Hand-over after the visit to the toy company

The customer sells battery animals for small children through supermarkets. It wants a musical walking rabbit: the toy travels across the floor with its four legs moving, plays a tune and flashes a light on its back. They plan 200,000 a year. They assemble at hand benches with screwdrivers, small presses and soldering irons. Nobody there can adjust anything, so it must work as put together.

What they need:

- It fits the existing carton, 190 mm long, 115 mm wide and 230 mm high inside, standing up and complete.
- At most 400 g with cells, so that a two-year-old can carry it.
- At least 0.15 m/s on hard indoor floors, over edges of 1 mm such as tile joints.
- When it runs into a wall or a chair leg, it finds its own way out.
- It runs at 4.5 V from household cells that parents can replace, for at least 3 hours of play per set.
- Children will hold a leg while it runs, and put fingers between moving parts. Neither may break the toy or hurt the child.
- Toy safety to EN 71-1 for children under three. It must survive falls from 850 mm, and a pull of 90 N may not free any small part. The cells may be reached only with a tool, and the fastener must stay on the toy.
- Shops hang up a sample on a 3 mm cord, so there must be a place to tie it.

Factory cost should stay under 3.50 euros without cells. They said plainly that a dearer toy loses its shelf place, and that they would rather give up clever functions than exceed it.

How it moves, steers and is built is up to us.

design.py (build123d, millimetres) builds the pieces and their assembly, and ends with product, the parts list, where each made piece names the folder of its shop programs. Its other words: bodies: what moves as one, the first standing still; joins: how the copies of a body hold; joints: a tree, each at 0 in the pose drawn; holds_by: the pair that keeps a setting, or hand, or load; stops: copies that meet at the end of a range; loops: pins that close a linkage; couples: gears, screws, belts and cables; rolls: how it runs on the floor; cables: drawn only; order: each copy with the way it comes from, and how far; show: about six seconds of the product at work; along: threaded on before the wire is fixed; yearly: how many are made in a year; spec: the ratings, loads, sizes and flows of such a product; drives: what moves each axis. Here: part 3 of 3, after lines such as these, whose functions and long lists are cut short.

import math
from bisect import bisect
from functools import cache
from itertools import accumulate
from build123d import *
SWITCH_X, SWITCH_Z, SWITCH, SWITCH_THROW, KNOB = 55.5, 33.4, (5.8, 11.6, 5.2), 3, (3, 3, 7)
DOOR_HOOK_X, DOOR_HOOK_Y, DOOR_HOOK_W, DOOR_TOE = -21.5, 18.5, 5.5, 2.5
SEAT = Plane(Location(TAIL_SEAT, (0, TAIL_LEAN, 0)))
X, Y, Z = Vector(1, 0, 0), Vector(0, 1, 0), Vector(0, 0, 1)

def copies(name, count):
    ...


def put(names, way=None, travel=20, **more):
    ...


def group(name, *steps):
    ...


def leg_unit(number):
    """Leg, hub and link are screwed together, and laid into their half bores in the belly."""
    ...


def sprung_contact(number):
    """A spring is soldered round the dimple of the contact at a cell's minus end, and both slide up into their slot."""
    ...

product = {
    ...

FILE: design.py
    "order": [
        put("Belly-1"), put("Door insert-1", -Z),
        put("Terminal-2", -Z, 25), *sprung_contact(1), *sprung_contact(2), *sprung_contact(3),
        put(["Switch-1", "Switch knob-1"], Z, 40), put("Speaker-1", Z, 25),
        put("Idle axle-1", -Y, 65), put("Idle wheel-1", -Y), put("Idle wheel-2", Y),
        # gears, pins, the cranks' hubs and the turret's neck are greased before the case is closed
        group("gearbox",
              put("Case right-1"), put("Second gear-1", path=[[0, 0, 6.5], [0, -25, 0]]), put(copies("Gear pin", 4), -Y, 25),
              *(put(gear, -Y, 25) for gear in ("First gear-1", "Leg gear-1", "Leg gear-2")),
              group("crank", put("Crank-2"), put("Crank shaft-1", -Y)), put("@crank", Y, 40),
              *(put(name, -Y, 30) for name in ("Clutch spring-1", "Clutch gear-1", "Clutch-1")),
              group("turret",
                    put("Carrier-2"),
                    group("axle", put("Drive axle-1"), put("Mitre gear-2", Y)), put("@axle", -Y, 25),
                    group("upright", put("Turret shaft-1"), put("Mitre gear-1", -Z), put("Turret gear-1", Z)), put("@upright", -Y),
                    put("Carrier-1", -Y), put("Turret screw-1", -Y), put("Turret screw-2", Y),
                    # each drive wheel gets its tyre in the mould, and comes to the bench with it
                    *(step for k, side in ((1, -1), (2, 1)) for step in (group(f"wheel {k}", put(f"Drive wheel-{k}"), put(f"Tyre-{k}", Y * side)), put(f"@wheel {k}", Y * side)))),
              put("@turret", -Y, 40),
              group("motor", put(["Motor-1", "Rotor-1"]), put("Pinion-1", -Z), put("Capacitor-1", Z)), put("@motor", -Y, 30),
              put("Case left-1", -Y, 30), put(copies("Case screw", 4), -Y), put("Crank-1", -Y)),
        put("@gearbox", Z, 70), put(copies("Gearbox screw", 3), Z, 70),
        *leg_unit(2), *leg_unit(1), put("Crank screw-1", -Y), *leg_unit(4), *leg_unit(3), put("Crank screw-2", Y),
        put("Sound board-1", Z, 30), put(copies("Board screw", 2), Z, 30),
        group("top",
              put("Back-1"),
              group("face", put("Head front-1"), put("Muzzle-1", -X), put("Nose-1", -X), put("Nose screw-1", X, 45)), put("@face", -X, 40),
              put("Head back-1", X, 40), put(copies("Head screw", 4), X, 50),
              group("tail", put("Tail left-1"), put("Tail right-1", Y)), put("@tail", SEAT.z_dir), put("Tail screw-1", -SEAT.z_dir, 45),
              put("Dome-1", -Z, 60), put("Lamp board-1", -Z, 30), put(copies("Dome screw", 2), -Z, 40)),
        put("@top", Z, 60), put(copies("Trunk screw", 4), -Z, 60),
        put(copies("Cell", 3), path=[[0, 0, -15], [-2, 0, 0], [0, 0, -25]]),
        put("Door-1", path=[[DOOR_TOE, 0, 0], [0, 0, -5.5], [100, 0, 0]]), put("Door screw-1", -Z, 25),
    ],
    "show": [{"move": {"switch": SWITCH_THROW}, "seconds": 0.4}, {"light": True, "seconds": 0.4}, {"move": {"drive wheels": 2700}, "seconds": 4, "steady": True}, {"move": {"turret": 360}, "seconds": 1.2}],
    "spec": {"grams": 290, "volts": 4.5, "size": [None, None, 203]},  # the mass is an estimate, with cells
}
